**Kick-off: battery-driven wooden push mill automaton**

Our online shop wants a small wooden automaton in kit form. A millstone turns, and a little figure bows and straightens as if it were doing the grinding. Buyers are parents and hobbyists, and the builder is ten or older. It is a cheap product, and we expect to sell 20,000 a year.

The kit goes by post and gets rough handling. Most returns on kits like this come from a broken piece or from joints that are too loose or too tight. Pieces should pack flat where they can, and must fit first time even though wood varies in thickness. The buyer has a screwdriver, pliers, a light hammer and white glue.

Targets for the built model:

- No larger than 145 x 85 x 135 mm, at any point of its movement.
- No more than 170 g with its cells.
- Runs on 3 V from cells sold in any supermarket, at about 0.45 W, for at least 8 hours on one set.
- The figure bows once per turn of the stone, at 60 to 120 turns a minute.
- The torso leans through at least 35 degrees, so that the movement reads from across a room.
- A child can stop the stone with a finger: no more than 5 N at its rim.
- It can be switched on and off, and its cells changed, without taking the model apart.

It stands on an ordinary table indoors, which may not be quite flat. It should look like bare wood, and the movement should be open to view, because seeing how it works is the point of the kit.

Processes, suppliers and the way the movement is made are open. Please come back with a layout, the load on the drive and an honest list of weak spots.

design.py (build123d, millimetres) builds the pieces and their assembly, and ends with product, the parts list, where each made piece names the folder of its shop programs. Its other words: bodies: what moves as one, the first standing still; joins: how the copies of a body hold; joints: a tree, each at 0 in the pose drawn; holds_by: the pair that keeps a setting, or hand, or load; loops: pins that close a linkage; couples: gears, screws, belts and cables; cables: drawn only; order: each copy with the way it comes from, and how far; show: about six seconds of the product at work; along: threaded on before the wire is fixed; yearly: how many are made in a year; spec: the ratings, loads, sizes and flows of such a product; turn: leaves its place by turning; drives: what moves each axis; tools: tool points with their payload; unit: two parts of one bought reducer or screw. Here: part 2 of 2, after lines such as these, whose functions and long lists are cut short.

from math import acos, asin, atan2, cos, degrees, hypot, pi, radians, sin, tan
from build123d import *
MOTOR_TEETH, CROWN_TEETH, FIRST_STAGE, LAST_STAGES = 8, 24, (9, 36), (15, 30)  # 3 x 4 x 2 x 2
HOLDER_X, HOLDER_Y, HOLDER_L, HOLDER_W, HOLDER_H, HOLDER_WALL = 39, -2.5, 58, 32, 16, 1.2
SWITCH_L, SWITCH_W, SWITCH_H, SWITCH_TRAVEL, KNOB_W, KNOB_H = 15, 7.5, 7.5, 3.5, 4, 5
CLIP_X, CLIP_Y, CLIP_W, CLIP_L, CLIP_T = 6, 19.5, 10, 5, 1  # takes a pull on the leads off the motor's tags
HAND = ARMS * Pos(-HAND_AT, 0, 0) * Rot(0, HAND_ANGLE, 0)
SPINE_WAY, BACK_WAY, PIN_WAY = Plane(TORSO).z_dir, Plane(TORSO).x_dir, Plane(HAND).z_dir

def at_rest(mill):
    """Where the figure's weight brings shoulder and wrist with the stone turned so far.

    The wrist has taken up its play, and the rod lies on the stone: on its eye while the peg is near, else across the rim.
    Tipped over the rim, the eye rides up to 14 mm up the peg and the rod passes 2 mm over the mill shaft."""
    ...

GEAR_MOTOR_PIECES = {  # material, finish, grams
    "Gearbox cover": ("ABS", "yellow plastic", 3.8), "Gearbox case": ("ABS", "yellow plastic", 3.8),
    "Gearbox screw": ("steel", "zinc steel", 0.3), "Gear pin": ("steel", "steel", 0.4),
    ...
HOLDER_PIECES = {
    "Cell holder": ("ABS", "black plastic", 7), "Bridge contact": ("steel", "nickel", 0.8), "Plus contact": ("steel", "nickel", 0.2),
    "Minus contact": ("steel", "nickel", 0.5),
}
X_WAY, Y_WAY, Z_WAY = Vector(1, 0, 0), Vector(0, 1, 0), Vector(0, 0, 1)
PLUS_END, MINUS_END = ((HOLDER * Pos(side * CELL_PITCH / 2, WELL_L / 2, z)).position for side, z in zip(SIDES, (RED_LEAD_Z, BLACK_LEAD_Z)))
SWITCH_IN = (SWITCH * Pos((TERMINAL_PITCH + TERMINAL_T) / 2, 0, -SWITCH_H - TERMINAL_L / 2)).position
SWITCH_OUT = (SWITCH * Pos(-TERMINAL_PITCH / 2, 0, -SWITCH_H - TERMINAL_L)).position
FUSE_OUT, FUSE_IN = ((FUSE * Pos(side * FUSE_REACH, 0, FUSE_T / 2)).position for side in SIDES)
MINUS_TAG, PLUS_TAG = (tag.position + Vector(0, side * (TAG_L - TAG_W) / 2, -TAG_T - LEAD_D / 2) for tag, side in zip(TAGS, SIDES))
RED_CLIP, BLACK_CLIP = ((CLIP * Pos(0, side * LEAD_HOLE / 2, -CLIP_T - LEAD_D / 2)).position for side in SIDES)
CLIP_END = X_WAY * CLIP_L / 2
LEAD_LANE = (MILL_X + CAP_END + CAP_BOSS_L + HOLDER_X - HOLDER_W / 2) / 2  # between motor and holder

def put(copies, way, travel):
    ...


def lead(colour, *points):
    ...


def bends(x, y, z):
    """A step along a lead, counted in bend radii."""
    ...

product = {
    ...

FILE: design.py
    "couples": [
        {"follows": "third gear", "drive": "mill", "ratio": -LAST_STAGES[1] / LAST_STAGES[0], "between": ["Third gear-1", "Output gear-1"], "unit": True},
        {"follows": "second gear", "drive": "third gear", "ratio": -LAST_STAGES[1] / LAST_STAGES[0], "between": ["Second gear-1", "Third gear-1"], "unit": True},
        {"follows": "crown gear", "drive": "second gear", "ratio": -FIRST_STAGE[1] / FIRST_STAGE[0], "between": ["Crown gear-1", "Second gear-1"], "unit": True},
        {"follows": "rotor", "drive": "crown gear", "ratio": CROWN_TEETH / MOTOR_TEETH, "between": ["Motor rotor-1", "Crown gear-1"], "unit": True},
    ],
    "drives": [{"joint": "mill", "by": ["Motor can-1", "Motor rotor-1"], "rated": 0.012, "peak": 0.04, "speed": 600, "brake": False}],
    "tools": [{"on": "Hand plate-1", "at": HAND.position, "payload_kg": 0}],
    # One rail: 3 V from two AA cells in series, 0.15 A running. Plus contact, red lead, fuse, red lead, slide switch, red lead, motor, black lead, minus contact.
    # The switch is the only stop, and is worked from behind while the mill stands. There is no driver, brake, encoder or sensor, and no lead crosses a joint.
    # Alkaline cells only. The fuse trips above 0.4 A; a stall too weak to trip it leaves the motor with at most 0.7 W.
    "cables": [
        lead("red", (PLUS_END, Y_WAY), (PLUS_END + Y_WAY * HOLDER_WALL / 2, Y_WAY), (PLUS_END + Y_WAY * HOLDER_WALL / 2 + bends(-1, 1, 0), -X_WAY),
             (FUSE_IN, -X_WAY)),
        lead("red", (FUSE_OUT, -X_WAY), (SWITCH_IN + bends(2, 0, 0), -X_WAY), (SWITCH_IN, -X_WAY)),
        lead("red", (SWITCH_OUT, -Y_WAY), (SWITCH_OUT + bends(1, -1, 0), X_WAY), (RED_CLIP - CLIP_END, X_WAY), (RED_CLIP + CLIP_END, X_WAY),
             (RED_CLIP + CLIP_END + bends(1, 0, -1), -Z_WAY), (PLUS_TAG + bends(0, 2, 1), -Z_WAY), (PLUS_TAG + bends(0, 1, 0), -Y_WAY), (PLUS_TAG, -Y_WAY)),
        lead("black", (MINUS_END, Y_WAY), (MINUS_END + Y_WAY * HOLDER_WALL / 2, Y_WAY), (MINUS_END + Y_WAY * HOLDER_WALL / 2 + bends(-1, 1, 0), -X_WAY),
             (MINUS_END + bends(-4, 1, 0), -X_WAY), (BLACK_CLIP + CLIP_END, -X_WAY), (BLACK_CLIP - CLIP_END, -X_WAY),
             (BLACK_CLIP - CLIP_END + bends(-1, 0, -1), -Z_WAY), (BLACK_CLIP - CLIP_END + bends(0, 0.5, -2.5), X_WAY),
             (Vector(LEAD_LANE, CLIP_Y, MINUS_TAG.Z) + bends(-1, 0.5, 0), X_WAY), (Vector(LEAD_LANE, CLIP_Y, MINUS_TAG.Z) + bends(0, -0.5, 0), -Y_WAY),
             (Vector(LEAD_LANE, MINUS_TAG.Y, MINUS_TAG.Z) + bends(0, 1, 0), -Y_WAY), (Vector(LEAD_LANE, MINUS_TAG.Y, MINUS_TAG.Z) + bends(-1, 0, 0), -X_WAY), (MINUS_TAG, -X_WAY)),
    ],
    "order": [
        {"put": ["Deck-1"]},
        put([f"{name}-{k + 1}" for name in GEAR_MOTOR_PIECES for k in range(2 if name in ("Gearbox screw", "Motor tag") else 1)], -Z_WAY, 30),
        put(["Motor screw-1", "Motor screw-2"], Z_WAY, 30),
        put(["Wave washer-1", "Wave washer-2"], -Z_WAY, 10),
        put(["Nut-1", "Nut-2"], -Z_WAY, 10),
        {"group": "walls", "steps": [
            {"put": ["Switch wall-1"]},
            put(["Slide switch-1", "Switch knob-1"], -Y_WAY, 10),
            put(["Fuse tape-1"], -Y_WAY, 10),
            put(["Fuse-1"], -Y_WAY, 10),
            put(["Switch screw-1", "Switch screw-2"], Y_WAY, 10),
            put(["End wall-1", "End wall-2"], -Y_WAY, 10),
            put(["Long wall-1"], -Y_WAY, 10)]},
        put(["@walls"], -Z_WAY, 35),
        put(["Foam tape-1", "Lead clip-1"], -Z_WAY, 35),
        put([f"{name}-1" for name in HOLDER_PIECES], -Z_WAY, 35),
        put(["Table leg-1", "Table leg-2", "Table leg-3"], Z_WAY, 10),
        put(["Table-1"], Z_WAY, 20),
        # The stone is pressed together on the bench, on the shaft's shoulder; the peg then clocks the upper stone as it comes down on the hub
        {"group": "stone", "steps": [
            {"put": ["Mill shaft-1"]},
            put(["Lower stone-1"], Z_WAY, 20),
            put(["Stone hub-1"], Z_WAY, 15),
            put(["Stone spacer-1"], Z_WAY, 15),
            put(["Crank peg-1"], Z_WAY, 15),
            put(["Upper stone-1"], Z_WAY, 50)]},
        # Pushed by the shaft's tip to the floor of the output's bore, with the lower output end on a block
        put(["@stone"], Z_WAY, 35),
        put(["Figure leg-1", "Figure leg-2"], Z_WAY, 10),
        {"group": "neck", "steps": [{"put": ["Neck plate-1"]}, put(["Headed pin-2"], -SPINE_WAY, 25), put(["Collar-5"], SPINE_WAY, 20)]},
        {"group": "torso", "steps": [{"put": ["Torso plate-1"]}, put(["Torso side-1", "Torso side-2"], BACK_WAY, 10), put(["@neck"], BACK_WAY, 20), put(["Torso plate-2"], BACK_WAY, 10)]},
        put(["@torso"], SPINE_WAY, 25),
        put(["Axle-1"], -Y_WAY, 45),
        put(["Collar-1"], -Y_WAY, 10),
        put(["Collar-2"], Y_WAY, 10),
        put(["Push rod-1"], Z_WAY, 45),
        {"group": "arms", "steps": [{"put": ["Hand plate-1"]}, put(["Arm-1"], -Y_WAY, 10), put(["Arm-2"], Y_WAY, 10)]},
        put(["@arms"], SPINE_WAY, 35),
        put(["Axle-2"], -Y_WAY, 45),
        put(["Collar-3"], -Y_WAY, 10),
        put(["Collar-4"], Y_WAY, 10),
        put(["Headed pin-1"], PIN_WAY, 25),
        put(["Wrist bush-1"], -PIN_WAY, 20),
        put(["Collar-6"], -PIN_WAY, 15),
        put(["Head-1"], SPINE_WAY, 20),
        put(["Cell-1", "Cell-2"], -Z_WAY, 30),
        put(["Cell cover-1"], -Z_WAY, 25),
    ],
    # Only the stone is driven. The chain has one freedom more, which the figure's weight takes up
    "show": [
        {"move": {"switch": SWITCH_TRAVEL}, "seconds": 0.3},
        {"move": at_rest(0), "seconds": 0.3},
        *[{"move": at_rest(mill), "seconds": 0.05, "steady": True} for mill in range(10, 3 * 360 + 1, 10)],
        {"move": {"switch": 0}, "seconds": 0.3},
    ],
    "spec": {
        "size": [128, 75, 114],
        "grams": 135,
        "volts": 3,
        "watts": 0.45,
    },
}
